**Background**

Owners who sail for pleasure on ponds and small lakes want a radio controlled model sailboat that travels in a car and is ready at the water's edge in minutes. The maker is a desktop filament printing shop with a small assembly bench. It will make about 60 boats a year, to order.

**Goals**

- Hull length 695 mm, to sail with boats of that size.
- Mass ready to sail: at most 1.7 kg.
- Draught: at most 400 mm.
- Two radio channels, one to steer and one to trim, on a 4.8 V supply. One hour's sailing on a charge.
- Sail trim from within 12 degrees of the centreline to square across the boat, on either tack.
- At least 30 degrees of helm each way, at speeds up to 1.5 m/s.
- A gust that puts 3 N sideways on the rig may lay the boat over, but must not damage it. The boat must come upright again by itself.
- People will pick it up by the mast. Allow for a jerk of 30 N.

**Constraints**

- The rig comes off by hand, and nothing is longer than 1,250 mm once the boat is taken apart for the car.
- Batteries can be changed and the receiver bound without tools, with both in plain view.
- The boat meets rain, spray and water over the deck. The radio gear must stay dry, and any water that gets in must be easy to drain.
- Hobby receivers and servos with three-pole plugs of 2.54 mm pitch must fit.
- It is sold as electrical equipment, so the RoHS limits on substances apply, including 0.1% for lead.
- The shop's printers take pieces up to 200 mm each way. The volume carries no moulds or other dedicated tools.

# The design

**What keeps it upright**

I start with the boat lying flat on the water, because nobody will wade in to lift it. Ballast inside the hull would be simplest. With about 600 g of ballast in a 1.38 kg boat, all of it 75 mm below the deck, the centre of mass comes about 37 mm below the deck. That is about the middle of the hull, so there is hardly a lever to bring it back. The same ballast in a bulb 348 mm below the deck puts the centre of mass about 150 mm down. Laid flat, the boat then has 1.38 × 9.81 × 0.1 m ≈ 1.4 N m to right it. The bulb's underside is 367 mm below the deck, so the draught stays under 400 mm however the boat is loaded.

Lead is ruled out by the 0.1% limit, so the ballast is steel. The bulb's hollow holds 87.5 cm³. Shot of one size packs to about 61%, which gives 87.5 × 0.61 × 7.85 = 419 g of steel, and I want 540 g. I therefore mix 390 g of 3 mm balls with 150 g of 0.3 mm cut wire, which fills the gaps, and pot both in epoxy. This needs about 79% packing. I expect it but have not tried it, so the first bulb gets weighed.

The fin is 60 mm in chord and 7.4 mm thick, in two printed halves of 174 mm. Four 4 × 4 mm carbon spars lie side by side through its full depth. With the boat flat, the bulb's 6 N acts 269 mm from the hull's bottom. On spars 16 mm wide and 4 mm thick that is 6 × 269 / 42.7 = 38 MPa, which is little for carbon. Printed layers alone would have to carry this across their weak direction.

**A hull in pieces of 200 mm**

A formed or moulded hull needs a tool, which 60 boats a year don't carry. I print it in ASA with a 1.2 mm skin, standing on end so that the sides need no support. PLA would be easier to print, but it softens near 60 °C, and a closed car in the sun reaches about 70. ASA softens only near 100 °C. It is also 14% lighter, which saves about 70 g, but it needs an enclosed printer with its fumes led off. The seams lie 185, 370, 510 and 680 mm from the transom. A 5 mm glued spigot at the first three keeps the tallest piece at 190 mm, and a small cap on a tenon closes the stem. The topsides are flat panels with a hard chine, and the greatest beam is 164 mm, which also fits the machine.

The fin slides up through a case that runs from the bottom to the deck, so the slot is outside the dry hull. An M3 bolt through the fin's head and two cheeks on the deck locks it. With the bolt out and the cord loop untied, the keel drops out downward.

**A rig that lifts off**

Two sails would need stays, more lines and setting up on the bank. One sail of 0.22 m² on an unstayed mast turns in a socket and lifts out whole. The mast is a 6 × 4 mm carbon tube. The 3 N gust acts 480 mm up, so 3 × 480 / 17 = 85 MPa, and pultruded carbon takes several times that. The socket is 60 mm deep.

Lifting by the mast needs a catch. A disk glued to the mast turns under a lip on the deck. The disk has one notch, which meets the lip only when the rig faces backward. The lip is 6 mm wide and 2.6 mm thick. With 30 N on its edge, 3.2 mm from the root, it bends with 30 × 3.2 / 6.76 = 14 MPa across its layers, where I allow 15 in ASA. The sharp corner at the root adds to that, so the lip must become thicker and its root rounded.

The sail is cut flat from 0.1 mm polyester film, because the wind gives it its belly. Four printed battens and three corners stiffen it, and seven cord ties hold it to the mast.

**Hauling the sheet**

The sheet pulls the boom 98 mm from the mast. Between 8 and 90 degrees of boom it must run about 120 mm. A winch drum of 20 mm radius would do this in one turn, but the sheet goes slack in every tack and would jump off the drum inside a closed hull. An arm has nothing to jump off. At 98 mm long and 90 degrees of swing it pays out 124 mm.

The gust makes 3 N × 0.13 m = 0.39 N m about the mast. The arm's lever on the sheet is at most 1.4 times the boom's, so the servo feels 0.54 N m. I estimate that friction round the tubes and eyes doubles this to 1.1 N m in hauling and halves it in holding. The standard servo gives 1.6 N m stalled and about 0.53 N m for long, so both cases fit.

The sheet leaves the hull through a nylon tube with a 1 mm bore, 106 mm long, which lets little water past. Brass tubes of 1/8 inch turn it at both ends, so it runs straight through the nylon and doesn't cut it. Stalled and sheeted in, the servo pulls the sheet with 1.6 / 0.052 m ≈ 31 N. The sheet turns 58 degrees round the forward tube and so presses on it with 2 × 31 × sin 29° ≈ 30 N, which a knee between deck and side takes.

**Steering**

The blade shows 123 × 29 mm below its cassette. At 1.5 m/s and full helm that is about 4 N, some 20 mm behind the hinge, or 0.08 N m. The horn is 13 mm and the tiller 16 mm, so 45 degrees of servo gives 35 degrees of rudder. At that angle the servo needs about 0.06 N m, and the mini servo holds 0.08 N m for long and 0.25 N m stalled. A 3 mm carbon spine carries the blade's bending. A stainless push rod leaves the hull through a greased foam gland.

**Getting at the gear**

One round hatch with a clear bore of 110 mm serves everything. The lid turns 25 degrees on six lugs and squeezes a foam ring by a third. I estimate 0.6 N m to turn it, or 9 N on each finger in wells 33 mm from the centre.

The battery would be out of reach ahead of the hatch, so it rides with the receiver in a drawer. The drawer comes 89 mm aft and lifts out on its leads. Both servos and the switch sit on one printed tray, held by two screws under the hatch. The servos slide sideways into open forks, so their leads pass no window.

Both servos stalled draw 2.7 A. The wires are 0.33 mm² and a resettable fuse in the drawer holds 3 A, so it guards against a short circuit and not a stalled servo. The leads' spare length lies in the bilge. The aerial lies under the aft deck on the centreline, away from the carbon of keel and mast.

**Putting it together**

The gland, sheet guide, brass tubes and aerial go into the open stern section. The battery box and sheet eyes go into theirs, and then the hull is glued from stern to bow. The loaded tray goes in through the deck opening, followed by the rudder with its push rod, the horns, the sail arm and the hatch plate. The bulb is filled in three tapped lifts before its nose goes on. Keel, rig, drawer and lid come last, and all four come off again for service.

**Check against the brief**

- Hull length: met, 695 mm. The rudder adds 47 mm behind it.
- Mass: 1.38 kg estimated. To be tested on the first boat, since denser printing adds to it.
- Draught: met, under 367 mm.
- Two channels, 4.8 V and 2.54 mm plugs: met. Channel 1 steers and channel 3 trims, four cells give 4 × 1.2 V, and the receiver's pins stand at 2.54 mm.
- One hour on a charge: to be tested. The 800 mAh cells allow a mean of 0.8 A, and without its foam the drawer also takes four AA cells.
- Trim: met. The boom swings from 8 to 90 degrees, and the sail stands up to 2.5 degrees beyond it. Helm: met, 35 degrees each way, with torque in hand at 1.5 m/s.
- Gust of 3 N: met in the mast by calculation. Righting: 1.4 N m by calculation, to be tested with a wet sail.
- Lifting by the mast: not shown yet. The lip reaches 14 MPa where I allow 15, without its sharp corner, so it is to be thickened and rounded, worked out again and tested in ASA. The glued disk is to be tested.
- Transport: met for length, and for the printed pieces in the heat of a parked car, where 100 − 70 leaves them about 30 degrees in hand. The glued seams are to be tested at 70 °C. The longest piece is the rig, at 1,122 mm, and it comes off by hand. The keel needs a screwdriver. If it stays in, what is left at the water is to switch on under the hatch, close the lid and the drain, fit the rig and clip on the sheet, which is still to be timed.
- Batteries and binding: met, by hand and outside the hull. The sheet crosses the lid, so it is first unclipped from the boom. With a flat battery, a finger must first turn the sail arm in and centre the rudder.
- Dry radio gear: to be tested. The keel case and glued seams are where I expect seepage, and the sheet guide passes a little while the deck is awash. Case and seams should get a coat of resin inside, which the build doesn't include so far. A 4 mm drain at the stern's port corner empties the hull, if the boat is rolled to port before the bow is raised.
- RoHS: met for the ballast, which is steel. The brass, C260, holds at most 0.07% lead. The bought electronics still need their suppliers' declarations, and so do the filament and the other bought parts.
- Printed pieces within 200 mm and no moulds: met. The 243 and 202 mm battens lie on the diagonal.

Besides the mast's lip, one weakness remains. The tray carries 80 g of servos on two screws, and I expect it to crack if the boat falls a metre onto hard ground. It needs a third seat and screw, which aren't in the model yet. ASA also warps more in the printer than PLA, so before any boat is sold, the fit of the seams and the strength of the mast's lip across its layers must be tested in it.

design.py (build123d, millimetres) builds the pieces and their assembly, and ends with product, the parts list, where each made piece names the folder of its shop programs. Its other words: bodies: what moves as one, the first standing still; joins: how the copies of a body hold; joints: a tree, each at 0 in the pose drawn; after: joints that move first; holds_by: the pair that keeps a setting, or hand, or load; stops: copies that meet at the end of a range; loops: pins that close a linkage; cables: drawn only; order: each copy with the way it comes from, and how far; show: about six seconds of the product at work; comes_out: pulls right out; slack: loose by nature, but captive; in_place: wound, tied or threaded where it sits; yearly: how many are made in a year; spec: the ratings, loads, sizes and flows of such a product; turn: leaves its place by turning; drives: what moves each axis; balances: it walks, flies, swims or balances. Part 1 of 2:

FILE: design.py
"""A 695 mm radio controlled sailboat, printed in ASA, with one unstayed sail."""

import math
from functools import cache

from build123d import *


# Hull sizes: x forward from the transom, y to port, z up from the flat of the deck.
DECK = 367  # over the underside of the bulb
WALL, TRANSOM_WALL, WEB = 1.2, 1.6, 1.6
GLUE, PLAY = 0.15, 0.3  # gap a side in glued seats and in sliding fits
SEAMS = (0, 185, 370, 510, 680, 695)  # stern, middle, foredeck, bow, nose cap
LIP, LIP_LEAD = 5, 0.5  # spigot at each seam and its taper
NOSE_TENON, NOSE_TENON_Z = (4, 2.4, 36), -62
LINES = (  # x, half beam, ridge, deck edge, gunwale bevel, chine half beam, chine, keel
    (0, 80, 0, 0, 2.5, 71, -33, -44),
    (90, 82, 0, 0, 2.5, 72, -45, -60),
    (185, 80, 0, 0, 3, 68, -51, -68),
    (280, 73, 0, -1, 3.5, 61, -56, -76),
    (370, 64, 0, -2, 4, 52, -62, -82),
    (450, 55, 0, -3.5, 4.5, 43, -67, -85),
    (530, 44, -1, -5.5, 5, 34, -70, -85),
    (600, 29, -5.5, -9, 4.5, 22, -72, -83),
    (650, 15, -10, -12, 3, 11, -73, -80),
    (680, 6.5, -12.5, -13.5, 2.2, 5, -73, -77),
    (695, 2.5, -14, -14.4, 1, 2.2, -73, -75),
)
KEEL_FLAT = 3
DRAIN, DRAIN_D = (8, 72), 4  # at the stern's corner, where the water gathers when the boat is tipped
BUNG_D, BUNG_HEAD, BUNG_GRIP = 4.6, 7, 6  # its neck is squeezed by 13% in the drain
EXIT, EXIT_Z = (10, 36), -1.2  # sheet exit, above water up to 75 degrees of heel
WELL_L, WELL_W, WELL_FLOOR, SCUPPER_H = 6.4, 3, -5.6, 4.2  # the well drains aft through the transom
GUIDE_D, GUIDE_BORE, GUIDE_L, GUIDE_ANGLE, GUIDE_Z = 2, 1, 106, 17, -3.1  # its long, close bore lets in under 1 ml a minute while the deck is awash
GUIDE_FALL = 2  # brings the sheet down to the top of the sail arm
TUBE_D, TUBE_WALL, TUBE_L = 3.175, 0.35, 12  # 1/8 inch brass tube
SHEET_D = 0.5  # polyethylene braid
TURN = (TUBE_D + SHEET_D) / 2  # the sheet's radius round a tube
# A second tube stands ahead of the guide and turns the sheet toward the arm, by 15 to 58 degrees, so that it runs straight through the nylon.
# Hauling with 21 N, the sheet presses on the brass with 23 MPa.
FAIRLEAD_AT, FAIRLEAD_WALL, FAIRLEAD_SLOT = 112, 2.6, 4  # along the guide, wall round the tube, room for the sheet
EYES = ((290, 36), (402, 0))  # sheet eyes
PAD_TOP, PAD_T, ANCHOR_D, ANCHOR_T, WASHER_D, WASHER_T = 0.05, 2.2, 12, 2, 10, 1.2
EYE_Z, EYE_SLOT = 3.4, (2, 4)  # split pin ISO 1234 2 x 25 with its legs trimmed

# Hatch
HATCH_X, OPENING_R = 110, 59
PLATE_R, PLATE_T, PLATE_BORE_R = 70, 3.6, 55
LID_R, LID_T, LID_Z = 62, 2.1, PLATE_T + PLAY
DIMPLE_R, DIMPLE_ANGLE, DIMPLE_D = 33, 37, 15
DIMPLE_H, DIMPLE_FLOOR = 7.5, 10
LUGS, LUG_ANGLE, LUG_REACH, TWIST = range(0, 360, 60), 12, 2.6, 25  # twist lock
RAMP_ANGLE, RAMP_H = 5, 1  # lead-in of each lug
# Seal and lugs run in silicone grease (friction 0.2): the lid turns with 0.6 N m, 9 N on each finger.
SEAL_R, SEAL_W, SEAL_T, SEAL_Z = 60, 2, 4, 1.2  # soft foam, which about 21 N squeeze by a third

# Radio gear
TRAY_TOP, TRAY_T = -26, 4
# The tray passes the hatch and leaves a lane to port for the drawer. Each servo sits in a fork that opens to this lane: it slides in
# sideways with its lead and grommet below the plate, and its lugs then tie the fork shut.
TRAY_PLAN = ((71.5, 11), (67.5, -2), (67.5, -22), (78, -43), (96, -54), (146, -54), (166, -41), (170.5, -34), (170.5, -16), (90.5, -16), (90.5, 16), (76, 16))
EARS = ((134, -45), (84, -36))  # both screws lie under the hatch
FORK_WAY, FORK_R, FORK_RIB = 23, 1.5, (-27, 16)  # clear way in front of a fork; radius at its mouth and root; span of the rib under the rudder servo's
TRAY_SEATS = [(x, y, TRAY_TOP - TRAY_T) for x, y in EARS]
SEAT_L, SEAT_W, SEAT_H, SEAT_BRACE = 16, 10, 40, 45  # each seat's top, and how far it and its web reach before the skin cuts them off
BIG_PILOT, SMALL_PILOT, TRAY_HOLE = 2.2, 1.7, 3.4  # for tapping screws of 2.9 and 2.2
BIG_BOSS, SMALL_BOSS, BOSS_H, SEAT_DEPTH = 6.4, 5.2, 8.1, 10
SAIL_SERVO, RUDDER_SERVO, SWITCH = (152, -26), (81, 3), (102, -38)  # shafts and slider; the last two lie athwartships
STANDARD = dict(case=(40, 20), shaft=10, below=26.5, above=9.5, lead=22, lugs=54, holes=(48, 10), hole=4.2, spline=5.8, teeth=25, screw=3)  # standard servo
MINI = dict(case=(29, 13), shaft=8, below=20.5, above=6.5, lead=14, lugs=40, holes=(35, 0), hole=2.4, spline=4.8, teeth=21, screw=2)  # mini servo
LUG_T, SPLINE_H, HORN_GAP, HORN_H, HORN_T, HORN_D, HORN_SUNK = 2.4, 4, 0.5, 5, 2, 20, 1
GROMMET = (3, 6.5, 4)  # where the lead leaves a servo, at its shaft's end
TAPPED, DISC_T, DISC_R, M3, M3_HOLE = 7.5, 3, 7, 3, 3.4  # depth of the shafts' threads; the round horn has four M3 on a circle of 14
SWITCH_BODY, SWITCH_PITCH, SWITCH_PLATE, SWITCH_THROW = (16, 8, 9), 23, 1, 4
# A gust of 3 N on the sail makes 0.39 N m about the mast. The arm's lever on the sheet is 0.8 to 1.4 times the boom's, so the servo feels
# 0.54 N m at most. Friction at both tubes and the eyes halves that while it holds, and doubles it to 1.1 N m while it hauls.
ARM_R, ARM_T, ARM_ROOT, ARM_IN, ARM_SWING, ARM_ANGLE = 98, 4, 20, -8, 90, -1  # sail arm: length, section, sheeted in, travel, as it stands
ARM_Z = TRAY_TOP + STANDARD["above"] + HORN_GAP + HORN_H - HORN_SUNK
BOX_X, BOX_Y, BOX_L, BOX_W, BOX_H = 180, 11, 66, 50, 33
LEDGE, LID_RIM = 14, 3
BOX_Z = ARM_Z - 4 - BOX_H  # the arm passes 4 over the box
DRAWER = (BOX_L - WALL - LID_RIM - PLAY, BOX_W - 2 * (WALL + PLAY), BOX_H - 2 * (WALL + PLAY))  # without its foam it also takes a square pack of four AA cells
# Drawn back by its pull until it meets the tray's port prong, the drawer lifts through the hatch. The sail arm is sheeted in and the
# rudder centred for this; with a flat battery a finger turns them there.
DRAWER_OUT, PULL_L, PULL_Y, PULL_H, PULL_D = 89, 28, 13, 22, 7
CLICK_X, CLICK_Z, CLICK_D, CLICK_H = 35, 25.5, 6, 0.8  # a stud in each side, 0.5 deep in the box's wall; about 3 N pull them out
NOTCH_W, NOTCH_Z, PUSH_X, PUSH_D = 7, 7, 43, 14  # way of the leads; finger holes in the floor
BAY_L, BAY_W, BAY_WALL = 8, 15, 2.4  # the corner is set back, so that the leads have 11 to turn down in ahead of the rudder servo
SIDE_NOTCH, COAX_D, COAX_Y, COAX_Z = (4, 6), 1.1, -19.5, 23  # way of the battery's pair, and the slit that grips the aerial's lead
CELL_D, CELL_L, CELL_PITCH = 10.3, 44.3, 12  # AAA, two by two
HOLDER, HOLDER_Y, HOLDER_END, CONTACT_L = (52, 25, 23), 7.6, 1.5, 0.7
AERIAL, AERIAL_AT = (30, 6, 0.4), (28, 0)  # on the centreline, which stays above water at any heel
RECEIVER, RECEIVER_Y, PLUG, PLUG_BEVEL = (35, 22, 13), -13.6, (14, 2.5, 7.8), 0.6  # the receiver stands on edge
FUSE, FUSE_AT = (4, 23, 1.5), (8, 27)  # inside the drawer's aft wall, so that every lead that flexes is fused
PIN, PIN_PITCH, PIN_BAY, SOCKET_T = 0.64, 2.54, 8, 4.4  # servo plugs
FOAM_T, FOAM_GRIP, FOAM_FLOOR, FOAM_XS = 6, 1, 3, (29, 51)  # packing, squeezed by 30% beside the battery and the receiver

# Rudder
HINGE_X, HINGE_D, HINGE_L, HINGE_HOLE = -5.5, 4, 42, 3.97  # the pin is tapped in from above
HINGE_FLOOR, DRIFT_HOLE = 1.2, 2  # it stands on the bottom gudgeon's floor, and is pushed out through it
GUDGEON_H, GUDGEON_W, GUDGEON_TENON = 7, 11, (1.6, 5, 4.5)
CASSETTE_HALF, CASSETTE_AFT, CASSETTE_TOP, KNUCKLE_R, HOOK_Z = 4.5, -37, -1, 4, -21
CASSETTE_HEAD = ((17, 2 * PLAY), (17, 4), (-9, 18), (-14, 18))  # slopes down over the deck
BLADE_NOSE, BLADE_CHORD, BLADE_T, BLADE_HEAD, BLADE_DEPTH = -6, 29, 5.2, 9, 165
BLADE_EYE, SPINE_X, SPINE_D, SPINE_L = (-27, 4), -15, 3, 105
TILLER_R, TILLER_T, TILLER_RIB, TILLER_TIP, HORN_R, SERVO_SWING = 16, 2, 3.5, 3.2, 13, 45  # gives the rudder 35 degrees each way
ROD_D, ROD_BEND_R, ROD_STEP, ROD_TAIL, ROD_THREAD, THREAD_D = 1.8, 3, 7, 4, 12, 2
CLEVIS_FORK, CLEVIS_BARREL = 13, 9
ROD_Z = TRAY_TOP + MINI["above"] + HORN_GAP + HORN_H - HORN_T / 2
ROD_L = RUDDER_SERVO[0] - CLEVIS_FORK - 2 - HINGE_X
TILLER_Z = ROD_Z + ROD_STEP - ROD_BEND_R
RECESS_L, RECESS_W, RECESS_Y, RECESS_H = 11, 18, 14.5, 19  # room for the tiller in the transom
ROD_SWAY, GLAND, GLAND_GRIP, GLAND_SLIT = 3.4, (10, 6.4), 1.4, 0.4  # the push rod's travel sideways, and the pocket of its gland

# Keel: x from the fin's leading edge, z along the fin.
KEEL_X, KEEL_RAKE = 358, 1.5
CHORD, FIN_T, FIN_HALF, FIN_HEAD = 60, 7.4, 174, 8  # 12.3% section
SPAR, SPAR_X, SPAR_L = 4, -20, 371
DOWEL_XS, DOWEL_D, DOWEL_L = (-7.5, -33), 3, 75
LOOP_X, LOOP_HOLE, LOOP_CORD, LOOP_L, LOOP_W = -40, 4, 3, 30, 28
BOLT_X, BOLT_Z, BOLT_L, CHEEK_W, CHEEK_L, NUT_AF, NUT_H = -7, 3.6, 20, 19, 10, 5.5, 4  # M3 keel bolt through two cheeks on the deck
KEEL_LIFT = 247.7  # until the bulb meets the hull
FIN_FOOT = FIN_HEAD - 2 * FIN_HALF
BULB_X, BULB_Z, BULB_WALL = 70, -348, 1.6  # tip of the nose
BULB = ((0, 0), (4, 5.4), (14, 10.4), (28, 14.5), (42, 17), (60, 18.6), (80, 19), (105, 18.1), (135, 15.1), (165, 10.4), (195, 5), (215, 1.2))  # behind the tip, radius
BULB_SEAM, HOLLOW_END, KEY_R, KEY_L, BALLAST_GAP = 35, 197, 13, 8, 4.5

# Rig: z along the mast from the deck, the boom toward -x.
MAST_X, MAST_Z, MAST_RAKE, MAST_D, MAST_TOP = 533, -1, 7, 6, 1060
SOCKET_D, SOCKET_DEPTH = 6.3, 60
DISK_R, DISK_T, DISK_Z, CATCH_W, CATCH_R = 8, 2.4, -1.2, 6, 5.6  # the disk's height is set as it is glued
JOINER_R, JOINER_TOP = 5, 62
GUSSET = ((0, 24), (0, JOINER_TOP), (-3, JOINER_TOP), (-21, 44), (-22, 35))
BOOM_D, BOOM_Z, BOOM_RISE, BOOM_START, BOOM_L = 5, 37, 7, 4, 376
BOOM_OUT, SAIL_LEE = 15, 2.5  # boom to starboard, and the sail beyond the boom
FITTING_L, FITTING_EYE, FITTING_AT = 10, 4.8, (185, 375)  # the forward one has its eye to port, out of the sail's way
SHEET_AT, ADJUSTER_AT, BOOM_LOOP_R = 98, 215, 6  # along the boom
SHEET_LEAD = (45, 35)  # the sheet draws loop and swivel to port and aft, toward its eye
HEAD_EYE, TACK_EYE, CORD_HOLE = (-9, 1058.5), (-9, 50), 2
FILM, TAPE_T, TAPE_W, BATTEN_T, BATTEN_W = 0.1, 0.1, 10, 0.9, 13
LUFF = -5.5
TACK, THROAT, PEAK, CLEW = (LUFF, 63), (LUFF, 1050), (-91, 1057), (-362, 124)
FOOT_ROUND = ((-92, 54), (-135, 58), (-176, 65))
BATTENS = ((188, 243), (379, 202), (578, 145), (791, 108))  # up the leech from the clew, length
HEAD_W, CLEW_W, CLEW_UP, TACK_W = 22, 12, 48, 8
TAPE_SPAN = (72, 1027)
TIE_X, TIE_D, TIE_HOLE = -8.5, 0.8, 1.5
TIE_R = (MAST_D / 2 + TIE_D / 2 - TIE_X) / 2
KNOT_D, KNOT_TAIL = 2.4, 3.5
TIES = [174 + 134 * k for k in range(7)]
CORNER_HOLES = ((-10, 67), (-10, 1045), (-354, 127))  # tack, head, clew
TELLTALE, TELLTALE_D = (-77, 340), 20
LEECH_ANGLE = math.degrees(math.atan2(PEAK[0] - CLEW[0], PEAK[1] - CLEW[1]))

BOAT = Pos(0, 0, DECK)
EXIT_AXES = Pos(EXIT) * Rot(0, 0, GUIDE_ANGLE)  # x level, toward the fairlead
GUIDE_AXES = EXIT_AXES * Pos(WELL_L / 2, 0, GUIDE_Z) * Rot(0, GUIDE_FALL, 0)  # x along the sheet's guide, from its aft end
FAIRLEAD_AXES = EXIT_AXES * Pos(WELL_L / 2 + FAIRLEAD_AT, -TURN, -WALL - TUBE_L)  # foot of the upright tube, which touches the sheet's line
SAIL_SEAT, RUDDER_SEAT, SWITCH_SEAT = Pos(SAIL_SERVO), Pos(RUDDER_SERVO) * Rot(0, 0, 90), Pos(SWITCH) * Rot(0, 0, 90)
KEEL_AXES = Pos(KEEL_X, 0, 0) * Rot(0, KEEL_RAKE, 0)
BOLT_AXES = KEEL_AXES * Pos(BOLT_X, 0, BOLT_Z) * Rot(90, 0, 0)  # z to starboard
MAST_AXES = Pos(MAST_X, 0, MAST_Z) * Rot(0, -MAST_RAKE, 0)
BOOM_AXES = Pos(0, 0, BOOM_Z) * Rot(0, BOOM_RISE - 90, 0)  # z aft along the boom, x up
UP = (Align.CENTER, Align.CENTER, Align.MIN)
DOWN = (Align.CENTER, Align.CENTER, Align.MAX)
AHEAD = (Align.MIN, Align.CENTER, Align.MIN)


# ---------------------------------------------------------------- shapes that several pieces share


def faired(rows, x):
    """The row at x, on smooth curves through the rows that never overshoot them."""
    rates = [[(v - u) / (b[0] - a[0]) for u, v in zip(a, b)] for a, b in zip(rows, rows[1:])]
    slopes = [rates[0], *([2 * p * q / (p + q) if p * q > 0 else 0 for p, q in zip(a, b)] for a, b in zip(rates, rates[1:])), rates[-1]]
    k = min(max(sum(row[0] <= x for row in rows) - 1, 0), len(rows) - 2)
    h = rows[k + 1][0] - rows[k][0]
    t = (x - rows[k][0]) / h
    return [(1 + 2 * t) * (1 - t) ** 2 * a + t * (1 - t) ** 2 * h * p + t * t * (3 - 2 * t) * b + t * t * (t - 1) * h * q for a, b, p, q in zip(rows[k], rows[k + 1], slopes[k], slopes[k + 1])]


def station(x, inset=0.0):
    """The hull's section at x: ridge, deck edge, gunwale, chine and keel flat."""
    _, beam, ridge, edge, bevel, chine_beam, chine, keel = faired(LINES, x)
    side = [(beam - bevel, edge), (beam, edge - bevel), (chine_beam, chine), (KEEL_FLAT / 2, keel)]
    corners = [Vector(x, y, z) for y, z in [(0, ridge), *side, *((-y, z) for y, z in side[::-1])]]
    inward = [(b - a).normalized().cross(Vector(1, 0, 0)) for a, b in zip(corners, corners[1:] + corners[:1])]
    return Wire.make_polygon([p + (m + n) * (inset / (1 + m.dot(n))) for p, m, n in zip(corners, inward[-1:] + inward, inward)])


@cache
def hull_body(aft, fore, inset=0.0):
    return Solid.make_loft([station(aft + (fore - aft) * k / 6, inset) for k in range(7)])


def hull_shell(k):
    """The skin of one section, with the spigot that enters the next."""
    aft, fore = SEAMS[k], SEAMS[k + 1]
    spigot = WALL + GLUE
    with BuildPart() as shell:
        add(hull_body(aft, fore))
        add(Solid.make_loft([station(fore, spigot), station(fore + LIP, spigot + LIP_LEAD)], ruled=True))
        add(hull_body(aft if k else TRANSOM_WALL, fore - 4, WALL), mode=Mode.SUBTRACT)
        add(Solid.make_loft([station(fore - 4, WALL), station(fore - 1, spigot + WALL), station(fore + LIP, spigot + WALL + LIP_LEAD)], ruled=True), mode=Mode.SUBTRACT)
    return shell.part


def foil(chord, thick, grow=0.0, nose=0.0, tail=0.9):
    """A four-digit NACA section with a blunt tail, nose toward +x, grown by a gap or a wall."""
    def half(t):
        s = t * t
        return Vector(nose - chord * s, 5 * thick * (0.2969 * t - 0.126 * s - 0.3516 * s**2 + 0.2843 * s**3 - 0.1036 * s**4) + s**2 * tail / 2)

    side = [half(k / 10) + (half(k / 10 + 0.001) - half(k / 10 - 0.001)).normalized().cross(Vector(0, 0, 1)) * grow for k in range(1, 11)]
    side[-1] -= Vector(grow, 0)
    port = [Vector(nose + grow, 0), *side]
    starboard = [Vector(p.X, -p.Y) for p in port[::-1]]
    across, aft, steps = Vector(0, side[0].Y), (port[-1] - port[-2]) * 1.05, list(range(len(port)))
    return Face(Wire([Edge.make_spline(port, [across, aft], parameters=steps, scale=False), Edge.make_line(port[-1], starboard[0]),
                      Edge.make_spline(starboard, [Vector(-aft.X, aft.Y), across], parameters=steps, scale=False)]))


def eye_pad(x, y):
    """Flat seats in the deck for an anchor's disk and washer."""
    with BuildPart() as pad:
        with BuildSketch(Plane.XZ):
            Polygon((0, 0), (WASHER_D / 2 + 0.5, 0), (ANCHOR_D / 2 + 2, -0.9), (ANCHOR_D / 2 + 0.5, -PAD_T), (0, -PAD_T), align=None)
        revolve()
    return pad.part.moved(Pos(x, y, PAD_TOP))


# ---------------------------------------------------------------- hull


def make_hull_stern():
    seat = TUBE_D / 2 + GLUE
    knee = seat + FAIRLEAD_WALL
    with BuildPart() as inside:
        # seats of the servo tray
        for x, y, z in TRAY_SEATS:
            slope = [(x - SEAT_L / 2 - SEAT_H, z - SEAT_H), (x - SEAT_L / 2, z)]
            with BuildSketch(Plane.XZ.offset(-y)):
                Polygon(*slope, (x + SEAT_L / 2, z), (x + SEAT_L / 2, z - SEAT_H), align=None)
            extrude(amount=SEAT_W / 2, both=True)
            # a web carries its slope on to the starboard side, and braces it against the sheet's pull
            with BuildSketch(Plane.XZ.offset(-y)):
                Polygon(*slope, *[(u + WEB * math.sqrt(2), v) for u, v in slope[::-1]], align=None)
            extrude(amount=SEAT_BRACE)
        # stern post, walls of the tiller's recess, and blocks of the rod's gland and the sheet exit
        with Locations((0, 0, -50)):
            Box(3.4, GUDGEON_W, 50, align=AHEAD)
        with BuildSketch(Plane.XY.offset(-RECESS_H - WALL)):
            with Locations((0, RECESS_Y)):
                RectangleRounded(2 * (RECESS_L + WALL), RECESS_W + 2 * WALL, 5 + WALL)
        extrude(amount=RECESS_H + WALL)
        with BuildSketch(Plane.YZ):
            with Locations((RECESS_Y, ROD_Z)):
                Rectangle(*(size + 2 * WEB for size in GLAND))
        extrude(amount=RECESS_L + WALL + SEAL_T)
        with Locations((0, EXIT[1], WELL_FLOOR - WEB)):
            Box(EXIT[0] + WELL_L, TUBE_L + 6, WEB - WELL_FLOOR, align=AHEAD)
        # rib that carries the sheet's guide past the steering gear and the hatch
        rib = GUIDE_D / 2 + GLUE + WALL
        with Locations(GUIDE_AXES * Pos(0, 0, -rib)):
            Box(GUIDE_L, 2 * rib, TUBE_L, align=AHEAD)
        # knee between deck and side that holds the fairlead, sloped aft so that it prints
        with BuildSketch(Plane(FAIRLEAD_AXES * Pos(0, -knee, 0) * Rot(90, 0, 0))):
            Polygon((knee, 0), (knee, TUBE_L + WALL), (-knee - TUBE_L - WALL, TUBE_L + WALL), (-knee, 0), align=None)
        extrude(amount=-6 * knee)
        add(hull_body(TRANSOM_WALL / 2, SEAMS[1], WALL / 2), mode=Mode.INTERSECT)
    with BuildPart() as stern:
        add(hull_shell(0))
        add(inside.part)
        with Locations((HATCH_X, 0, 0)):
            Cylinder(OPENING_R, 6, mode=Mode.SUBTRACT)
        with Locations(DRAIN):
            Cylinder(DRAIN_D / 2, 4, mode=Mode.SUBTRACT)
        with BuildSketch(Plane.XY.offset(-RECESS_H)):
            with Locations((0, RECESS_Y)):
                RectangleRounded(2 * RECESS_L, RECESS_W, 5)
        extrude(amount=RECESS_H + 1, mode=Mode.SUBTRACT)
        # the push rod's way out, and the pocket of its gland
        with BuildSketch(Plane.YZ.offset(RECESS_L - 4)):
            with Locations((RECESS_Y, ROD_Z)):
                SlotCenterToCenter(ROD_SWAY, ROD_D + 2 * PLAY)
        extrude(amount=8, mode=Mode.SUBTRACT)
        with BuildSketch(Plane.YZ.offset(RECESS_L + WALL)):
            with Locations((RECESS_Y, ROD_Z)):
                Rectangle(*GLAND)
        extrude(amount=SEAL_T, mode=Mode.SUBTRACT)
        # sheet exit: its well, and the seats of its tube
        with Locations(EXIT_AXES * Pos(0, 0, WELL_FLOOR)):
            Box(WELL_L, WELL_W, 1 - WELL_FLOOR, align=UP, mode=Mode.SUBTRACT)
        with BuildSketch(Plane(EXIT_AXES * Rot(90, 0, 0))):
            with Locations((0, EXIT_Z + 2)):
                SlotCenterToCenter(4, TUBE_D + 2 * GLUE, rotation=90)
        extrude(amount=TUBE_L / 2 + GLUE, both=True, mode=Mode.SUBTRACT)
        # the well's scupper, and in line with it the seat of the guide
        with Locations(EXIT_AXES * Pos(-2 * EXIT[0], 0, WELL_FLOOR)):
            Box(2 * EXIT[0], WELL_W, SCUPPER_H, align=AHEAD, mode=Mode.SUBTRACT)
        with BuildSketch(Plane(GUIDE_AXES * Pos(-1, 0, 0) * Rot(0, 90, 0))):
            Circle(GUIDE_D / 2 + GLUE)
        extrude(amount=GUIDE_L + 2, mode=Mode.SUBTRACT)
        # the fairlead's seat, and the sheet's slot, which leads it to port of the tube and opens toward the arm
        with Locations(FAIRLEAD_AXES):
            Cylinder(seat, TUBE_L, align=UP, mode=Mode.SUBTRACT)
            Cone(seat + LIP_LEAD, seat, LIP_LEAD, align=UP, mode=Mode.SUBTRACT)
        with BuildSketch(Plane(FAIRLEAD_AXES * Pos(0, 0, (TUBE_L - FAIRLEAD_SLOT) / 2))):
            mouth = GUIDE_L - FAIRLEAD_AT
            Polygon((mouth, TURN - GUIDE_D), (0, 0), (0, -2 * knee), (2 * knee, -2 * knee), (2 * knee, TURN + GUIDE_D), (mouth, TURN + GUIDE_D), align=None)
        extrude(amount=FAIRLEAD_SLOT, mode=Mode.SUBTRACT)
        # mortises of the gudgeons
        with Locations(*[(0, 0, z - GLUE) for z in (-GUDGEON_H, -HINGE_L)]):
            Box(*(size + 2 * GLUE for size in GUDGEON_TENON), align=AHEAD, mode=Mode.SUBTRACT)
        with Locations(*TRAY_SEATS):
            Cylinder(BIG_PILOT / 2, SEAT_DEPTH, align=DOWN, mode=Mode.SUBTRACT)
    return stern.part


def make_hull_middle():
    tail, rail, bolt = KEEL_X - CHORD - 9, SEAMS[1] - 2, KEEL_X + BOLT_X
    with BuildPart() as inside:
        # keel case, with a swallow-tailed web that carries it in the printer
        extrude(KEEL_AXES * Pos(0, 0, 5) * foil(CHORD + 8, FIN_T + 3.6, nose=2, tail=WEB + 0.6), amount=-95)
        with BuildSketch(Plane.XZ):
            Polygon((tail - 40, 2), (tail, -38), (tail - 44, -82), (tail + 8, -82), (tail + 8, 2), align=None)
        extrude(amount=WEB / 2, both=True)
        # rebated rails that seat the battery box
        for side in (-1, 1):
            with BuildSketch(Plane.XZ.offset(side * (BOX_W / 2 - 0.5) - BOX_Y)):
                Polygon((rail + 28, BOX_Z + 3), (BOX_X + BOX_L + 2, BOX_Z + 3), (BOX_X + BOX_L + 2, BOX_Z - 25), (rail, BOX_Z - 25), align=None)
            extrude(amount=2, both=True)
        with Locations((BOX_X, BOX_Y, BOX_Z)):
            Box(BOX_L, BOX_W + 2 * GLUE, 5, align=AHEAD, mode=Mode.SUBTRACT)
        add(hull_body(SEAMS[1] + LIP + 1, SEAMS[2], WALL / 2), mode=Mode.INTERSECT)
    with BuildPart() as middle:
        add(hull_shell(1))
        add(inside.part)
        add(eye_pad(*EYES[0]))
        # cheeks for the keel bolt, sloped aft so that they print, with the nut's pocket to port
        with BuildSketch(Plane.XZ):
            with Locations((bolt - CHEEK_L / 2, 0)):
                Polygon((-FIN_HEAD - 1, -1), (CHEEK_L, -1), (CHEEK_L, FIN_HEAD - 2), (CHEEK_L - 2, FIN_HEAD), (0, FIN_HEAD), align=None)
        extrude(amount=CHEEK_W / 2, both=True)
        with BuildSketch(Plane(BOLT_AXES).offset(-CHEEK_W / 2)):
            RegularPolygon(NUT_AF / 2 + GLUE, 6, major_radius=False)
        extrude(amount=NUT_H, mode=Mode.SUBTRACT)
        with Locations(BOLT_AXES):
            Cylinder(M3_HOLE / 2, CHEEK_W, mode=Mode.SUBTRACT)
        extrude(KEEL_AXES * Pos(0, 0, FIN_HEAD + 2) * foil(CHORD, FIN_T, PLAY), amount=-100, mode=Mode.SUBTRACT)
        with Locations(EYES[0]):
            Box(*EYE_SLOT, 8, mode=Mode.SUBTRACT)
    return middle.part


def make_hull_foredeck():
    with BuildPart() as foredeck:
        add(hull_shell(2))
        add(eye_pad(*EYES[1]))
        # the bow's web keys into the spigot
        with Locations((SEAMS[3], 0, -90)):
            Box(LIP, WEB + 2 * PLAY, 90, align=AHEAD, mode=Mode.SUBTRACT)
        with Locations(EYES[1]):
            Box(*EYE_SLOT, 8, mode=Mode.SUBTRACT)
    return foredeck.part


def make_hull_bow():
    aft, fore = SEAMS[3], SEAMS[4]
    mast, seat = Plane(MAST_AXES), DISK_Z - PLAY
    with BuildPart() as inside:
        # mast socket and its boss, pointed aft so that they print, on a web
        for radius, depth in ((MAST_D / 2 + 2.2, 100), (DISK_R + 2, 9)):
            with BuildSketch(mast.offset(5)):
                Circle(radius)
                with Locations((-radius / math.sqrt(2), 0)):
                    Rectangle(radius, radius, rotation=45)
            extrude(amount=-depth)
        with BuildSketch(Plane.XZ):
            Polygon((aft, 2), (MAST_X, 2), (MAST_X + 10, -87), (aft, -87), align=None)
        extrude(amount=WEB / 2, both=True)
        add(hull_body(aft, fore, WALL / 2), mode=Mode.INTERSECT)
    with BuildPart() as room:
        # closed forward by a gable, which prints without a bridge
        with BuildSketch():
            Polygon((aft - 1, -60), (fore - 62, -60), (fore - 2, 0), (fore - 62, 60), (aft - 1, 60), align=None)
        extrude(amount=-90)
        add(hull_body(aft, fore, WALL), mode=Mode.INTERSECT)
    with BuildPart() as bow:
        add(hull_body(aft, fore))
        add(room.part, mode=Mode.SUBTRACT)
        add(inside.part)
        with Locations(MAST_AXES * Pos(0, 0, seat)):
            Cylinder(DISK_R + 0.5, 6, align=UP, mode=Mode.SUBTRACT)
        # lip that keeps the mast disk down
        under = DISK_Z + DISK_T + 0.4
        with BuildSketch(Plane(MAST_AXES * Rot(90, 0, 0))):
            Polygon((-DISK_R - 0.8, 0), (-DISK_R - 0.8, under), (-CATCH_R, under), (-CATCH_R, under + 2.6), (-12, under + 2.6), (-18, 2), (-14, 1.4), align=None)
        extrude(amount=CATCH_W / 2, both=True)
        with Locations(MAST_AXES * Pos(0, 0, -SOCKET_DEPTH)):
            Cylinder(SOCKET_D / 2, SOCKET_DEPTH, align=UP, mode=Mode.SUBTRACT)
        with Locations(MAST_AXES * Pos(0, 0, seat)):
            Cone(MAST_D / 2, MAST_D / 2 + 0.8, 0.8, align=DOWN, mode=Mode.SUBTRACT)
        with Locations((fore, 0, NOSE_TENON_Z)):
            Box(*NOSE_TENON, align=AHEAD)
    return bow.part


def make_nose_cap():
    with BuildPart() as cap:
        add(hull_body(SEAMS[4], SEAMS[5]))
        with Locations((SEAMS[4], 0, NOSE_TENON_Z - GLUE)):
            Box(*(size + 2 * GLUE for size in NOSE_TENON), align=AHEAD, mode=Mode.SUBTRACT)
    return cap.part


def make_drain_plug():
    """A soft bung, pulled out by its grip after sailing; a bead under the deck keeps it in."""
    neck = BUNG_D / 2
    with BuildPart() as plug:
        with BuildSketch(Plane.XZ):
            Polygon((0, -5), (DRAIN_D / 2 - 0.5, -5), (neck + 0.3, -WALL - 0.4), (neck, -WALL), (neck, 0), (BUNG_HEAD / 2, 0), (BUNG_HEAD / 2, 1),
                    (1.5, 1.5), (1.5, BUNG_GRIP - 2), (2.2, BUNG_GRIP - 1), (1.8, BUNG_GRIP), (0, BUNG_GRIP), align=None)
        revolve()
    return plug.part


def make_anchor_disk():
    with BuildPart() as disk:
        Cylinder(ANCHOR_D / 2, ANCHOR_T, align=DOWN)
        with Locations((-1, 0, -ANCHOR_T)):
            Box(ANCHOR_D, 2, ANCHOR_T, align=AHEAD, mode=Mode.SUBTRACT)
    return disk.part


def make_anchor_washer():
    with BuildPart() as washer:
        Cone(WASHER_D / 2, WASHER_D / 2 - 0.8, WASHER_T, align=UP)
        Box(*EYE_SLOT, 4, mode=Mode.SUBTRACT)
    return washer.part


def make_split_pin():
    """Eye up, legs bent round the anchor disk."""
    # the wire is half round
    under = PAD_TOP - PAD_T - ANCHOR_T
    with BuildPart() as pin:
        with BuildSketch(Plane.YZ):
            with Locations((0, under)):
                Rectangle(1.8, EYE_Z - under, align=(Align.CENTER, Align.MIN))
                Rectangle(ANCHOR_D + 1.8, 0.9, align=(Align.CENTER, Align.MAX))
                with GridLocations(ANCHOR_D + 0.9, 0, 2, 1):
                    Rectangle(0.9, 1.6, align=(Align.CENTER, Align.MIN))
            with Locations((0, EYE_Z)):
                Circle(1.8)
                Circle(1, mode=Mode.SUBTRACT)
        extrude(amount=0.8, both=True)
    return pin.part


def make_anchor_seal():
    """Resin that fills the slot through deck and washer, round the split pin."""
    with BuildPart() as seal:
        with Locations((0, 0, PAD_TOP - PAD_T)):
            Box(*EYE_SLOT, PAD_T + WASHER_T, align=UP)
        add(make_split_pin(), mode=Mode.SUBTRACT)
    return seal.part


def make_tube(d, wall, length):
    with BuildPart() as tube:
        Cylinder(d / 2, length, align=UP)
        Hole(d / 2 - wall)
    return tube.part


def make_rod(d, length):
    with BuildPart() as rod:
        Cylinder(d / 2, length, align=UP)
        chamfer(rod.edges().filter_by(GeomType.CIRCLE), 0.4)
    return rod.part


def make_ring(radius, cord):
    with BuildPart() as ring:
        Torus(radius, cord / 2)
    return ring.part


def make_sheet_tube():
    return make_tube(TUBE_D, TUBE_WALL, TUBE_L)


# ---------------------------------------------------------------- hatch


def make_hatch_plate():
    bore, track = PLATE_BORE_R, PLATE_BORE_R + LUG_REACH
    with BuildPart() as plate:
        with BuildSketch(Plane.XZ):
            Polygon((bore, -1.6), (OPENING_R - 0.6, -1.6), (OPENING_R - GLUE, -1), (OPENING_R - GLUE, 0), (PLATE_R, 0), (PLATE_R, PLATE_T - 0.6), (PLATE_R - 0.6, PLATE_T), (bore, PLATE_T), align=None)
            with Locations((SEAL_R, SEAL_Z)):
                Rectangle(SEAL_W + 2 * PLAY, SEAL_T, align=(Align.CENTER, Align.MIN), mode=Mode.SUBTRACT)
        revolve()
        # tracks for the lid's lugs, each with its way in
        for angle in LUGS:
            with BuildSketch(Plane.XZ.rotated((0, 0, angle - LUG_ANGLE / 2 - 0.2))):
                Polygon((bore - 0.5, 1.7), (bore - 0.5, -2), (track, -2), (track, -1.4), align=None)
            revolve(revolution_arc=LUG_ANGLE + TWIST + 0.4, mode=Mode.SUBTRACT)
            with BuildSketch(Plane.XZ.rotated((0, 0, angle + TWIST - LUG_ANGLE / 2 - 0.6))):
                Polygon((bore - 1, 4), (bore - 1, -2), (track, -2), (track, 4), align=None)
            revolve(revolution_arc=LUG_ANGLE + 0.8, mode=Mode.SUBTRACT)
        # indent on the centreline
        with Locations((PLATE_R + 0.5, 0, 0)):
            Cylinder(2, 8, mode=Mode.SUBTRACT)
    return plate.part


def make_hatch_seal():
    """At its free height, which the groove's floor and the lid squeeze between them."""
    with BuildPart() as seal:
        Cylinder(SEAL_R + SEAL_W / 2, SEAL_T, align=UP)
        Hole(SEAL_R - SEAL_W / 2)
    return seal.part


def make_hatch_lid():
    skirt, top, foot = PLATE_BORE_R - PLAY, LID_Z + LID_T, -2.4
    with BuildPart() as lid:
        with BuildSketch(Plane.XZ):
            Polygon((0, top), (0, LID_Z), (skirt - 1.6, LID_Z), (skirt - 1.6, foot), (skirt, foot), (skirt, LID_Z), (LID_R, LID_Z), (LID_R, top - 0.6), (LID_R - 0.6, top), align=None)
        revolve()
        # lugs, each led in by a ramp
        for angle in LUGS:
            sections = []
            for turn, drop in ((0, RAMP_H), (RAMP_ANGLE, 0)):
                with BuildSketch(Plane.XZ.rotated((0, 0, angle - LUG_ANGLE / 2 + turn)), mode=Mode.PRIVATE) as section:
                    Polygon((skirt - 0.5, 1.95 - drop), (skirt - 0.5, foot), (skirt + LUG_REACH, foot), (skirt + LUG_REACH, -1.15 - drop), align=None)
                sections.append(section.sketch)
            loft(sections)
            revolve(sections[1], revolution_arc=LUG_ANGLE - RAMP_ANGLE)
        # two finger wells with upright walls
        bevel = (DIMPLE_D - DIMPLE_FLOOR) / 2
        for wall, mode in ((WALL, Mode.ADD), (0, Mode.SUBTRACT)):
            with Locations((0, 0, top)), PolarLocations(DIMPLE_R, 2, DIMPLE_ANGLE):
                Cylinder(DIMPLE_D / 2 + wall, DIMPLE_H - bevel + wall / 2, align=DOWN, mode=mode)
                with Locations((0, 0, -DIMPLE_H - wall)):
                    Cone(DIMPLE_FLOOR / 2 + wall / 2, DIMPLE_D / 2 + wall, bevel + wall / 2, align=UP, mode=mode)
    return lid.part


# ---------------------------------------------------------------- radio gear


def lug_holes(kind, seat=Location()):
    along, across = kind["holes"]
    return [seat * Pos(a * along / 2 - kind["shaft"], y) for a in (-1, 1) for y in sorted({-across / 2, across / 2})]


def spline(kind):
    points = [Vector(kind["spline"] / 2 - 0.3 * (k % 2), 0).rotate(Axis.Z, 180 * k / kind["teeth"]) for k in range(2 * kind["teeth"])]
    return Face(Wire.make_polygon(points))


def make_servo(kind):
    """The case: origin on the shaft, under the lugs."""
    length, width = kind["case"]
    with BuildPart() as servo:
        with BuildSketch(Plane.XY.offset(-kind["below"])):
            with Locations((-kind["shaft"], 0)):
                RectangleRounded(length, width, 1.5)
        extrude(amount=kind["below"] + kind["above"] - 1.5)
        with BuildSketch():
            with Locations((-kind["shaft"], 0)):
                RectangleRounded(kind["lugs"], width - 1, 1.5)
            with Locations(*lug_holes(kind)):
                Circle(kind["hole"] / 2, mode=Mode.SUBTRACT)
        extrude(amount=LUG_T)
        with BuildSketch():
            with Locations((-width / 5, 0)):
                SlotCenterToCenter(width * 0.4, width * 0.75)
        extrude(amount=kind["above"])
        with BuildSketch(Plane.YZ.offset(length / 2 - kind["shaft"])):
            with Locations((0, -kind["lead"])):
                RectangleRounded(*GROMMET[1:], 1)
        extrude(amount=GROMMET[0])
        with Locations((0, 0, kind["above"])):
            Cylinder(kind["spline"] / 2 + 0.05, 6, align=DOWN, mode=Mode.SUBTRACT)
    return servo.part


def make_servo_shaft(kind):
    with BuildPart() as shaft:
        with Locations((0, 0, kind["above"])):
            Cylinder(kind["spline"] / 2, 6, align=DOWN)
        extrude(Pos(0, 0, kind["above"]) * spline(kind), amount=SPLINE_H)
        with Locations((0, 0, kind["above"] + SPLINE_H)):
            Hole(kind["screw"] / 2, TAPPED)
    return shaft.part


def make_horn(kind, arm=None):
    """A round horn, or one with a single arm; origin on its top face."""
    hub = kind["spline"] / 2 + 1.3
    with BuildPart() as horn:
        Cylinder(hub, HORN_H, align=DOWN)
        with BuildSketch():
            if arm:
                Polygon((-hub + 0.5, 0), (hub - 0.5, 0), (2.2, arm), (-2.2, arm), align=None)
                with Locations((0, arm)):
                    Circle(2.2)
                with Locations((0, arm), (0, arm - 3), (0, arm - 6)):
                    Circle(0.85, mode=Mode.SUBTRACT)
            else:
                Circle(HORN_D / 2)
                with PolarLocations(DISC_R, 4):
                    Circle(M3 / 2, mode=Mode.SUBTRACT)
        extrude(amount=-HORN_T if arm else -DISC_T)
        extrude(Pos(0, 0, -HORN_H) * spline(kind), amount=SPLINE_H - HORN_GAP, mode=Mode.SUBTRACT)
        Hole(kind["screw"] / 2 + 0.1)
    return horn.part


def make_screw(d, length, head, high, pointed=True):
    """Pan head with a cross recess."""
    tip = (0.1 * d, 0.8 * d) if pointed else (0.38 * d, 0.12 * d)
    with BuildPart() as screw:
        with BuildSketch(Plane.XZ):
            Polygon((0, -length), (tip[0], -length), (d / 2, tip[1] - length), (d / 2, 0), (head / 2, 0), (head / 2, 0.55 * high), (0.32 * head, high), (0, high), align=None)
        revolve()
        with Locations((0, 0, high)), PolarLocations(0, 2, angular_range=180):
            Box(head / 2, head / 8, high / 2, align=DOWN, mode=Mode.SUBTRACT)
    return screw.part


def make_lock_nut():
    with BuildPart() as nut:
        with BuildSketch():
            RegularPolygon(NUT_AF / 2, 6, major_radius=False)
        extrude(amount=0.6 * NUT_H)
        Cylinder(NUT_AF / 2 - 0.15, NUT_H, align=UP)
        Hole(M3 / 2)
    return nut.part


def switch_holes():
    return [SWITCH_SEAT * Pos(side * SWITCH_PITCH / 2, 0) for side in (-1, 1)]


def make_servo_tray():
    with BuildPart() as tray:
        with BuildSketch() as plan:
            Polygon(*TRAY_PLAN, align=None)
            # the servos' forks
            for kind, seat, side in ((STANDARD, SAIL_SEAT, 1), (MINI, RUDDER_SEAT, -1)):
                length, width = kind["case"]
                with Locations(seat * Pos(-kind["shaft"], side * FORK_WAY / 2)):
                    Rectangle(length + 2 * PLAY, width + 2 * PLAY + FORK_WAY, mode=Mode.SUBTRACT)
            fillet(plan.vertices(), FORK_R)
            with Locations(SWITCH_SEAT):
                Rectangle(*(size + 2 * PLAY for size in SWITCH_BODY[:2]), mode=Mode.SUBTRACT)
        extrude(amount=-TRAY_T)
        # the back of the rudder servo's fork is as deep as the bosses
        with BuildSketch():
            with Locations((RUDDER_SERVO[0], FORK_RIB[0])):
                Rectangle(2 * MINI["case"][1], FORK_RIB[1] - FORK_RIB[0], align=(Align.MAX, Align.MIN))
            add(plan.sketch, mode=Mode.INTERSECT)
        extrude(amount=-BOSS_H)
        with Locations(*EARS):
            Hole(TRAY_HOLE / 2)
        # bosses that take the screws' whole length
        with Locations(*lug_holes(STANDARD, SAIL_SEAT)):
            Cylinder(BIG_BOSS / 2, BOSS_H, align=DOWN)
            Hole(BIG_PILOT / 2)
        with Locations(*lug_holes(MINI, RUDDER_SEAT), *switch_holes()):
            Cylinder(SMALL_BOSS / 2, BOSS_H, align=DOWN)
            Hole(SMALL_PILOT / 2)
    return tray.part


def make_switch():
    with BuildPart() as switch:
        Box(*SWITCH_BODY, align=DOWN)
        with BuildSketch():
            RectangleRounded(SWITCH_PITCH + 6, SWITCH_BODY[1], 2)
            with GridLocations(SWITCH_PITCH, 0, 2, 1):
                Circle(1.2, mode=Mode.SUBTRACT)
        extrude(amount=SWITCH_PLATE)
        Box(4 + SWITCH_THROW, 4.2, SWITCH_PLATE, align=UP, mode=Mode.SUBTRACT)
        Box(10 + SWITCH_THROW, 6.2, 2.2, align=DOWN, mode=Mode.SUBTRACT)
    return switch.part


def make_switch_slider():
    with BuildPart() as slider:
        with Locations((0, 0, -2.1)):
            Box(9, 6, 2, align=UP)
            Box(4, 4, 8, align=UP)
    return slider.part


def make_fuse():
    """A strap in its sleeve, with a lead at each end."""
    with BuildPart() as fuse:
        Box(*FUSE, align=DOWN)
        fillet(fuse.edges().filter_by(Axis.Y), 0.5)
    return fuse.part


def make_sail_arm():
    hub, tip = HORN_D / 2 + 2.5, 4
    with BuildPart() as arm:
        with BuildSketch():
            Circle(hub)
            Polygon((0, -ARM_ROOT / 2), (ARM_R, -tip), (ARM_R, tip), (0, ARM_ROOT / 2), align=None)
            with Locations((ARM_R, 0)):
                Circle(tip)
        extrude(amount=ARM_T)
        Cylinder(HORN_D / 2 + GLUE, HORN_SUNK, align=UP, mode=Mode.SUBTRACT)
        # four screws clamp it to the horn; the shaft's screw bears on the horn, and is reached through the middle
        with PolarLocations(DISC_R, 4):
            Hole(M3_HOLE / 2)
        Hole(3.2)
        with Locations((ARM_R, 0), (ARM_R - 10, 0), (ARM_R - 20, 0)):
            Hole(CORD_HOLE / 2)
    return arm.part


def make_battery_box():
    """A sleeve for the drawer, with a ledge toward the hatch to set it down on."""
    with BuildPart() as box:
        with BuildSketch(Plane.YZ.offset(-LEDGE)):
            with Locations((0, BOX_H / 2)):
                RectangleRounded(BOX_W, BOX_H, 1 + WALL)
                RectangleRounded(BOX_W - 2 * WALL, BOX_H - 2 * WALL, 1, mode=Mode.SUBTRACT)
        extrude(amount=LEDGE + BOX_L - WALL)
        with BuildSketch(Plane.XZ):
            Polygon((-LEDGE, 4), (0, 12), (0, BOX_H), (-LEDGE, BOX_H), align=None)
        extrude(amount=BOX_W, both=True, mode=Mode.SUBTRACT)
        # holes that the drawer's studs click into
        with Locations(Plane.XZ), Locations((CLICK_X, WALL + CLICK_Z)):
            Hole(CLICK_D / 2 - 0.4)
    return box.part


def make_battery_drawer():
    """Carries battery and receiver out through the hatch on their leads; its aft wall closes the box."""
    (length, width, high), corner = DRAWER, 3
    with BuildPart() as drawer:
        Box(*DRAWER, align=AHEAD)
        fillet(drawer.edges().filter_by(Axis.Z).group_by(Axis.X)[-1], corner)
        chamfer([edge for edge in drawer.edges().group_by(Axis.Z)[0] if edge.center().X > 1], 0.8)
        with BuildSketch(Plane.XY.offset(WALL)):
            with Locations((length / 2, 0)):
                RectangleRounded(length - 2 * WALL, width - 2 * WALL, corner - WALL)
        extrude(amount=high, mode=Mode.SUBTRACT)
        # bay for the leads, open below
        with Locations((0, WALL - width / 2, 0)):
            Box(BAY_L + BAY_WALL, BAY_W, high, align=(Align.MIN,) * 3)
        with BuildSketch():
            with Locations((0, -width / 2)):
                RectangleRounded(2 * BAY_L, 2 * BAY_W, WALL)
        extrude(amount=high, mode=Mode.SUBTRACT)
        # round-bottomed notches for the leads, and the slit for the aerial's
        with BuildSketch(Plane.YZ.offset(BAY_L - WALL)):
            with Locations((RECEIVER_Y, high)):
                SlotOverall(2 * (high - NOTCH_Z), NOTCH_W, rotation=90)
            with Locations((COAX_Y, high)):
                SlotCenterToCenter(2 * (high - COAX_Z), COAX_D, rotation=90)
        extrude(amount=BAY_WALL + WALL, mode=Mode.SUBTRACT)
        with BuildSketch(Plane.XZ.offset(width / 2 - BAY_W)):
            with Locations((BAY_L / 2, high)):
                SlotOverall(2 * SIDE_NOTCH[1], SIDE_NOTCH[0], rotation=90)
        extrude(amount=-WALL, mode=Mode.SUBTRACT)
        # the pull ends in a bead, which stands under the hatch
        with BuildSketch():
            with Locations((0, PULL_Y)):
                Rectangle(PULL_L - PULL_D / 2, 2 * WALL, align=(Align.MAX, Align.CENTER))
            with Locations((PULL_D / 2 - PULL_L, PULL_Y)):
                Circle(PULL_D / 2)
        extrude(amount=PULL_H)
        # studs, sloped both ways; the open sides give as they pass
        for side in (-1, 1):
            with Locations(Pos(CLICK_X, side * width / 2, CLICK_Z) * Rot(-90 * side, 0, 0)):
                Cone(CLICK_D / 2, CLICK_D / 4, CLICK_H, align=UP)
        # a finger pushes battery or receiver up out of the foam
        with Locations((PUSH_X, HOLDER_Y), (PUSH_X, RECEIVER_Y + 2)):
            Hole(PUSH_D / 2)
    return drawer.part


def make_box_lid():
    """Closes the box's forward end."""
    rim = 2 * (WALL + GLUE)
    with BuildPart() as lid:
        with BuildSketch():
            RectangleRounded(BOX_W, BOX_H, 1 + WALL)
        extrude(amount=WALL)
        with BuildSketch():
            RectangleRounded(BOX_W - rim, BOX_H - rim, 1)
            Rectangle(BOX_W - rim - 2 * WALL, BOX_H - rim - 2 * WALL, mode=Mode.SUBTRACT)
        extrude(amount=-LID_RIM)
    return lid.part


def make_foam_collar():
    """Glued in the drawer and open above, it grips the battery and the receiver; x to port, y up."""
    with BuildPart() as collar:
        with BuildSketch():
            Rectangle(DRAWER[1] - 2 * WALL + FOAM_GRIP, FOAM_FLOOR + HOLDER[2], align=(Align.CENTER, Align.MIN))
            for y, width in ((HOLDER_Y, HOLDER[1]), (RECEIVER_Y, RECEIVER[2])):
                with Locations((y, FOAM_FLOOR)):
                    Rectangle(width - FOAM_GRIP, HOLDER[2], align=(Align.CENTER, Align.MIN), mode=Mode.SUBTRACT)
        extrude(amount=FOAM_T)
    return collar.part

def plug_bay(rows):
    """The room for a row of plugs, round their pins and the ribs that key them."""
    rib = PLUG_BEVEL + 0.05
    with BuildSketch() as bay:
        Rectangle(rows * PIN_PITCH, PLUG[2] + 0.2)
        with GridLocations(PIN_PITCH, PIN_PITCH, rows, 3):
            Rectangle(PIN, PIN, mode=Mode.SUBTRACT)
        for side in (-1, 1):
            with Locations((-PIN_PITCH / 2, side * (PLUG[2] / 2 + 0.1))), GridLocations(PIN_PITCH, 0, rows, 1):
                Polygon(*((0, 0), (rib, 0), (0, -side * rib))[::-side], align=None, mode=Mode.SUBTRACT)
    return bay.sketch


def cell_places():
    """In series: each cell's minus end, with z toward its plus end."""
    spring = HOLDER[0] - 2 * HOLDER_END - CONTACT_L - CELL_L
    return [Pos(HOLDER[0] / 2, y * CELL_PITCH / 2, z * CELL_PITCH / 2) * Rot(0, 90 * y * z, 0) * Pos(0, 0, HOLDER_END + spring - HOLDER[0] / 2) for z in (1, -1) for y in (1, -1)]


def make_battery_holder():
    """Two bays above and two below, with their springs and studs; origin in the middle of the aft end, where its socket opens upward."""
    room = HOLDER[0] - 2 * HOLDER_END
    with BuildPart() as holder:
        with BuildSketch(Plane.YZ):
            RectangleRounded(*HOLDER[1:], 2)
        extrude(amount=HOLDER[0])
        with BuildSketch(Plane.YZ.offset(HOLDER_END)):
            with GridLocations(CELL_PITCH, 2 * CELL_PITCH, 2, 2):
                SlotCenterToCenter(CELL_PITCH, CELL_D + 0.3, rotation=90)
        extrude(amount=room, mode=Mode.SUBTRACT)
        with Locations(*cell_places()):
            Cone(3.5, 2, room - CONTACT_L - CELL_L, align=DOWN)
            with Locations((0, 0, CELL_L)):
                Cylinder(2, CONTACT_L, align=UP)
        with Locations((-SOCKET_T / 2, 0, 0)):
            Box(SOCKET_T, PLUG[2] + 2, PIN_BAY + 1, align=DOWN)
        extrude(Pos(-SOCKET_T / 2, 0, 0) * Rot(0, 0, 180) * plug_bay(1), amount=PIN_BAY, dir=(0, 0, -1), mode=Mode.SUBTRACT)
    return holder.part


def make_cell():
    with BuildPart() as cell:
        Cylinder(CELL_D / 2, CELL_L - 1.2, align=UP)
        chamfer(cell.edges().filter_by(GeomType.CIRCLE), 0.4)
        Cylinder(1.85, CELL_L, align=UP)
    return cell.part


def make_aerial():
    with BuildPart() as aerial:
        Box(*AERIAL, align=DOWN)
        with Locations((AERIAL[0] / 2 - 2, 0, 0)):
            Box(4, 2.4, 2.2, align=DOWN)  # where the lead is soldered
    return aerial.part


def make_receiver():
    """Origin in the middle of the aft end, where seven keyed rows of pins stand in a bay."""
    with BuildPart() as receiver:
        Box(*RECEIVER, align=(Align.MIN, Align.CENTER, Align.CENTER))
        fillet(receiver.edges().filter_by(Axis.Z), 1.5)
        extrude(Plane.YZ * plug_bay(7), amount=PIN_BAY, dir=(1, 0, 0), mode=Mode.SUBTRACT)
        # bind button, on the edge that looks up out of the drawer
        with Locations(Pos(RECEIVER[0] / 2, RECEIVER[1] / 2, 0) * Rot(-90, 0, 0)):
            Cylinder(2, 0.6, align=UP)
    return receiver.part


def make_plug():
    """Three poles at 2.54, keyed by two bevels; origin at the wires' end."""
    with BuildPart() as plug:
        Box(*PLUG, align=(Align.MIN, Align.CENTER, Align.CENTER))
        chamfer(plug.edges().filter_by(Axis.X).group_by(Axis.Y)[0], PLUG_BEVEL)
        with BuildSketch(Plane.YZ.offset(PLUG[0])):
            with GridLocations(0, PIN_PITCH, 1, 3):
                Rectangle(PIN - 0.02, PIN - 0.02)
        extrude(amount=-PIN_BAY - 0.5, mode=Mode.SUBTRACT)
    return plug.part


# ---------------------------------------------------------------- rudder: origin on the hinge, at deck level


def gudgeon(floor):
    with BuildPart() as eye:
        with BuildSketch():
            Circle(KNUCKLE_R)
            Polygon((0, -KNUCKLE_R), (-HINGE_X, -GUDGEON_W / 2), (-HINGE_X, GUDGEON_W / 2), (0, KNUCKLE_R), align=None)
        extrude(amount=GUDGEON_H)
        with Locations((-HINGE_X, 0, 0)):
            Box(*GUDGEON_TENON, align=AHEAD)
        with Locations((0, 0, GUDGEON_H)):
            Hole(HINGE_HOLE / 2, GUDGEON_H - floor)
        if floor:
            Hole(DRIFT_HOLE / 2)
    return eye.part


def make_top_gudgeon():
    return gudgeon(0)


def make_bottom_gudgeon():
    return gudgeon(HINGE_FLOOR)


def cassette(side):
    """One half: a cheek for the blade, the knuckle between the gudgeons, and a head over the top one."""
    top, bottom, front = -GUDGEON_H - PLAY, GUDGEON_H - HINGE_L + PLAY, -KNUCKLE_R - 2 * PLAY
    with BuildPart() as half:
        with BuildSketch(Plane.XZ):
            Polygon((CASSETTE_AFT, -HINGE_L), (front, -HINGE_L), (front, bottom), (KNUCKLE_R, bottom), (KNUCKLE_R, top), (front, top), (front, 2 * PLAY), *CASSETTE_HEAD,
                    (CASSETTE_HEAD[-1][0], CASSETTE_TOP), (CASSETTE_AFT, CASSETTE_TOP), align=None)
            # hook for the shock cord
            with Locations((CASSETTE_AFT, HOOK_Z)):
                Polygon((0, 7), (-4, 3), (-4, -3), (-2.4, -3), (-2.4, 0), (0, 0), align=None)
        extrude(amount=CASSETTE_HALF, dir=(0, side, 0))
        # the knuckle's corner is bevelled to swing past the transom
        with BuildSketch(Plane.XY.offset(bottom)):
            Polygon((1.6, side * CASSETTE_HALF), (KNUCKLE_R, side * 2), (KNUCKLE_R, side * CASSETTE_HALF), align=None)
        extrude(amount=top - bottom, dir=(0, 0, 1), mode=Mode.SUBTRACT)
        if side < 0:
            # the tiller grows from the starboard half and keys the port half
            with BuildSketch(Plane.XY.offset(TILLER_Z + TILLER_T / 2)):
                Polygon((front, 0), (KNUCKLE_R, 0), (KNUCKLE_R, 2), (0.4, 5), (0.4, 8), (TILLER_TIP, TILLER_R), (-TILLER_TIP, TILLER_R), (front, 5), align=None)
                with Locations((0, TILLER_R)):
                    Circle(TILLER_TIP)
                    Circle(ROD_D / 2 + 0.25, mode=Mode.SUBTRACT)
            extrude(amount=TILLER_T + TILLER_RIB, dir=(0, 0, -1))
            with BuildSketch(Plane.YZ):
                with Locations((0, TILLER_Z - TILLER_T / 2)):
                    Polygon((7, -TILLER_RIB), (2 * TILLER_R, -TILLER_RIB), (2 * TILLER_R, 0), (TILLER_R - 2.5, 0), align=None)
            extrude(amount=6, both=True, mode=Mode.SUBTRACT)
        else:
            notch = TILLER_Z - TILLER_T / 2 - TILLER_RIB - GLUE
            with Locations((front - GLUE, 0, notch)):
                Box(10, 12, TILLER_T + TILLER_RIB + 2 * GLUE, align=AHEAD, mode=Mode.SUBTRACT)
        extrude(foil(BLADE_CHORD, BLADE_T, PLAY, BLADE_NOSE), amount=HINGE_L + 1, both=True, mode=Mode.SUBTRACT)
        Hole(HINGE_D / 2 + 0.15)
    return half.part


def make_cassette_starboard():
    return cassette(-1)


def make_cassette_port():
    return cassette(1)


def make_rudder_blade():
    taper = 50
    with BuildPart() as blade:
        extrude(Pos(0, 0, BLADE_HEAD) * foil(BLADE_CHORD, BLADE_T, nose=BLADE_NOSE), amount=taper - BLADE_HEAD - BLADE_DEPTH)
        # the tip tapers
        loft([Pos(0, 0, taper - BLADE_DEPTH) * foil(BLADE_CHORD, BLADE_T, nose=BLADE_NOSE), Pos(0, 0, -BLADE_DEPTH) * foil(20, 3, nose=BLADE_NOSE - 6)])
        # the head rests on the cassette
        with BuildSketch(Plane.XY.offset(CASSETTE_TOP)):
            with Locations((BLADE_EYE[0] + 1, 0)):
                RectangleRounded(19, 8, 2)
        extrude(amount=BLADE_HEAD - CASSETTE_TOP)
        with Locations((SPINE_X, 0, BLADE_HEAD)):
            Hole(SPINE_D / 2 + GLUE, SPINE_L)
        with Locations(Plane.XZ), Locations(BLADE_EYE):
            Hole(1.5)
    return blade.part


def make_push_rod():
    """Origin where the Z-bend's leg meets the rod's line."""
    with BuildPart() as rod:
        with BuildLine(Plane.XZ) as path:
            FilletPolyline((ROD_L, 0), (0, 0), (0, ROD_STEP), (-ROD_BEND_R - ROD_TAIL, ROD_STEP), radius=ROD_BEND_R)
        with BuildSketch(Plane.YZ.offset(ROD_L)):
            Circle(ROD_D / 2)
        sweep(path=path.line)
        # M2 thread for the clevis
        with BuildSketch(Plane.YZ.offset(ROD_L)):
            Circle(THREAD_D / 2)
        extrude(amount=-ROD_THREAD)
    return rod.part


def make_rod_gland():
    """Greased foam: its pocket presses the slit shut round the push rod; x to port, y up."""
    with BuildPart() as gland:
        with BuildSketch():
            Rectangle(*(size + GLAND_GRIP for size in GLAND))
            # open at one end, so that a new gland slips over the rod
            with Locations((-(ROD_SWAY + ROD_D) / 2, 0)):
                Rectangle(GLAND[0], GLAND_SLIT, align=(Align.MIN, Align.CENTER), mode=Mode.SUBTRACT)
        extrude(amount=SEAL_T)
    return gland.part


def make_clevis():
    """Origin on its pin; the barrel points aft."""
    with BuildPart() as clevis:
        with BuildSketch():
            with Locations((-CLEVIS_FORK / 2, 0)):
                SlotCenterToCenter(CLEVIS_FORK, 4)
        extrude(amount=HORN_T / 2 + 0.9, both=True)
        with Locations((-CLEVIS_FORK + 2, 0, -HORN_T / 2 - 0.1)):
            Box(CLEVIS_FORK + 1, 5, HORN_T + 0.2, align=AHEAD, mode=Mode.SUBTRACT)
        Cylinder(0.8, HORN_T + 1)
        with BuildSketch(Plane.YZ.offset(-CLEVIS_FORK)):
            Circle(2.2)
        extrude(amount=-CLEVIS_BARREL)
        with BuildSketch(Plane.YZ.offset(-CLEVIS_FORK)):
            Circle(THREAD_D / 2)
        extrude(amount=-CLEVIS_BARREL, mode=Mode.SUBTRACT)
    return clevis.part


# ---------------------------------------------------------------- keel


def make_fin_half():
    """One shape for both halves; origin at the joint between them."""
    with BuildPart() as fin:
        extrude(foil(CHORD, FIN_T), amount=FIN_HALF)
        # spar channel, dowel holes, and the holes for the rope loop and the keel bolt
        with Locations((SPAR_X, 0, 0)):
            Box(4 * SPAR + 2 * GLUE, SPAR + 2 * GLUE, FIN_HALF, align=UP, mode=Mode.SUBTRACT)
        with Locations(*[(x, 0, 0) for x in DOWEL_XS]):
            Cylinder(DOWEL_D / 2 + GLUE, DOWEL_L / 2 + 0.5, align=UP, mode=Mode.SUBTRACT)
        with Locations(Plane.XZ), Locations((LOOP_X, FIN_HALF - FIN_HEAD)):
            Hole(LOOP_HOLE / 2)
        with Locations(Plane.XZ), Locations((BOLT_X, FIN_HALF - FIN_HEAD + BOLT_Z)):
            Hole(M3_HOLE / 2)
    return fin.part


def make_spar():
    with BuildPart() as spar:
        Box(SPAR, SPAR, SPAR_L, align=DOWN)
    return spar.part


def bulb_body(start, end, inset=0.0):
    """The bulb between two places behind its tip, in the keel's x, about its own axis."""
    places = [start, *(s for s, _ in BULB if start + 3 < s < end - 3), end]
    points = [(BULB_X - s, faired(BULB, s)[1] - inset) for s in places]
    with BuildPart() as body:
        with BuildSketch():
            with BuildLine():
                Spline(*points, tangents=None if start else [(0, 1), (-1, 0.13)])
                Polyline(points[-1], (BULB_X - end, 0), (BULB_X - start, 0), *(points[:1] if start else []))
            make_face()
        revolve(axis=Axis.X)
    return body.part
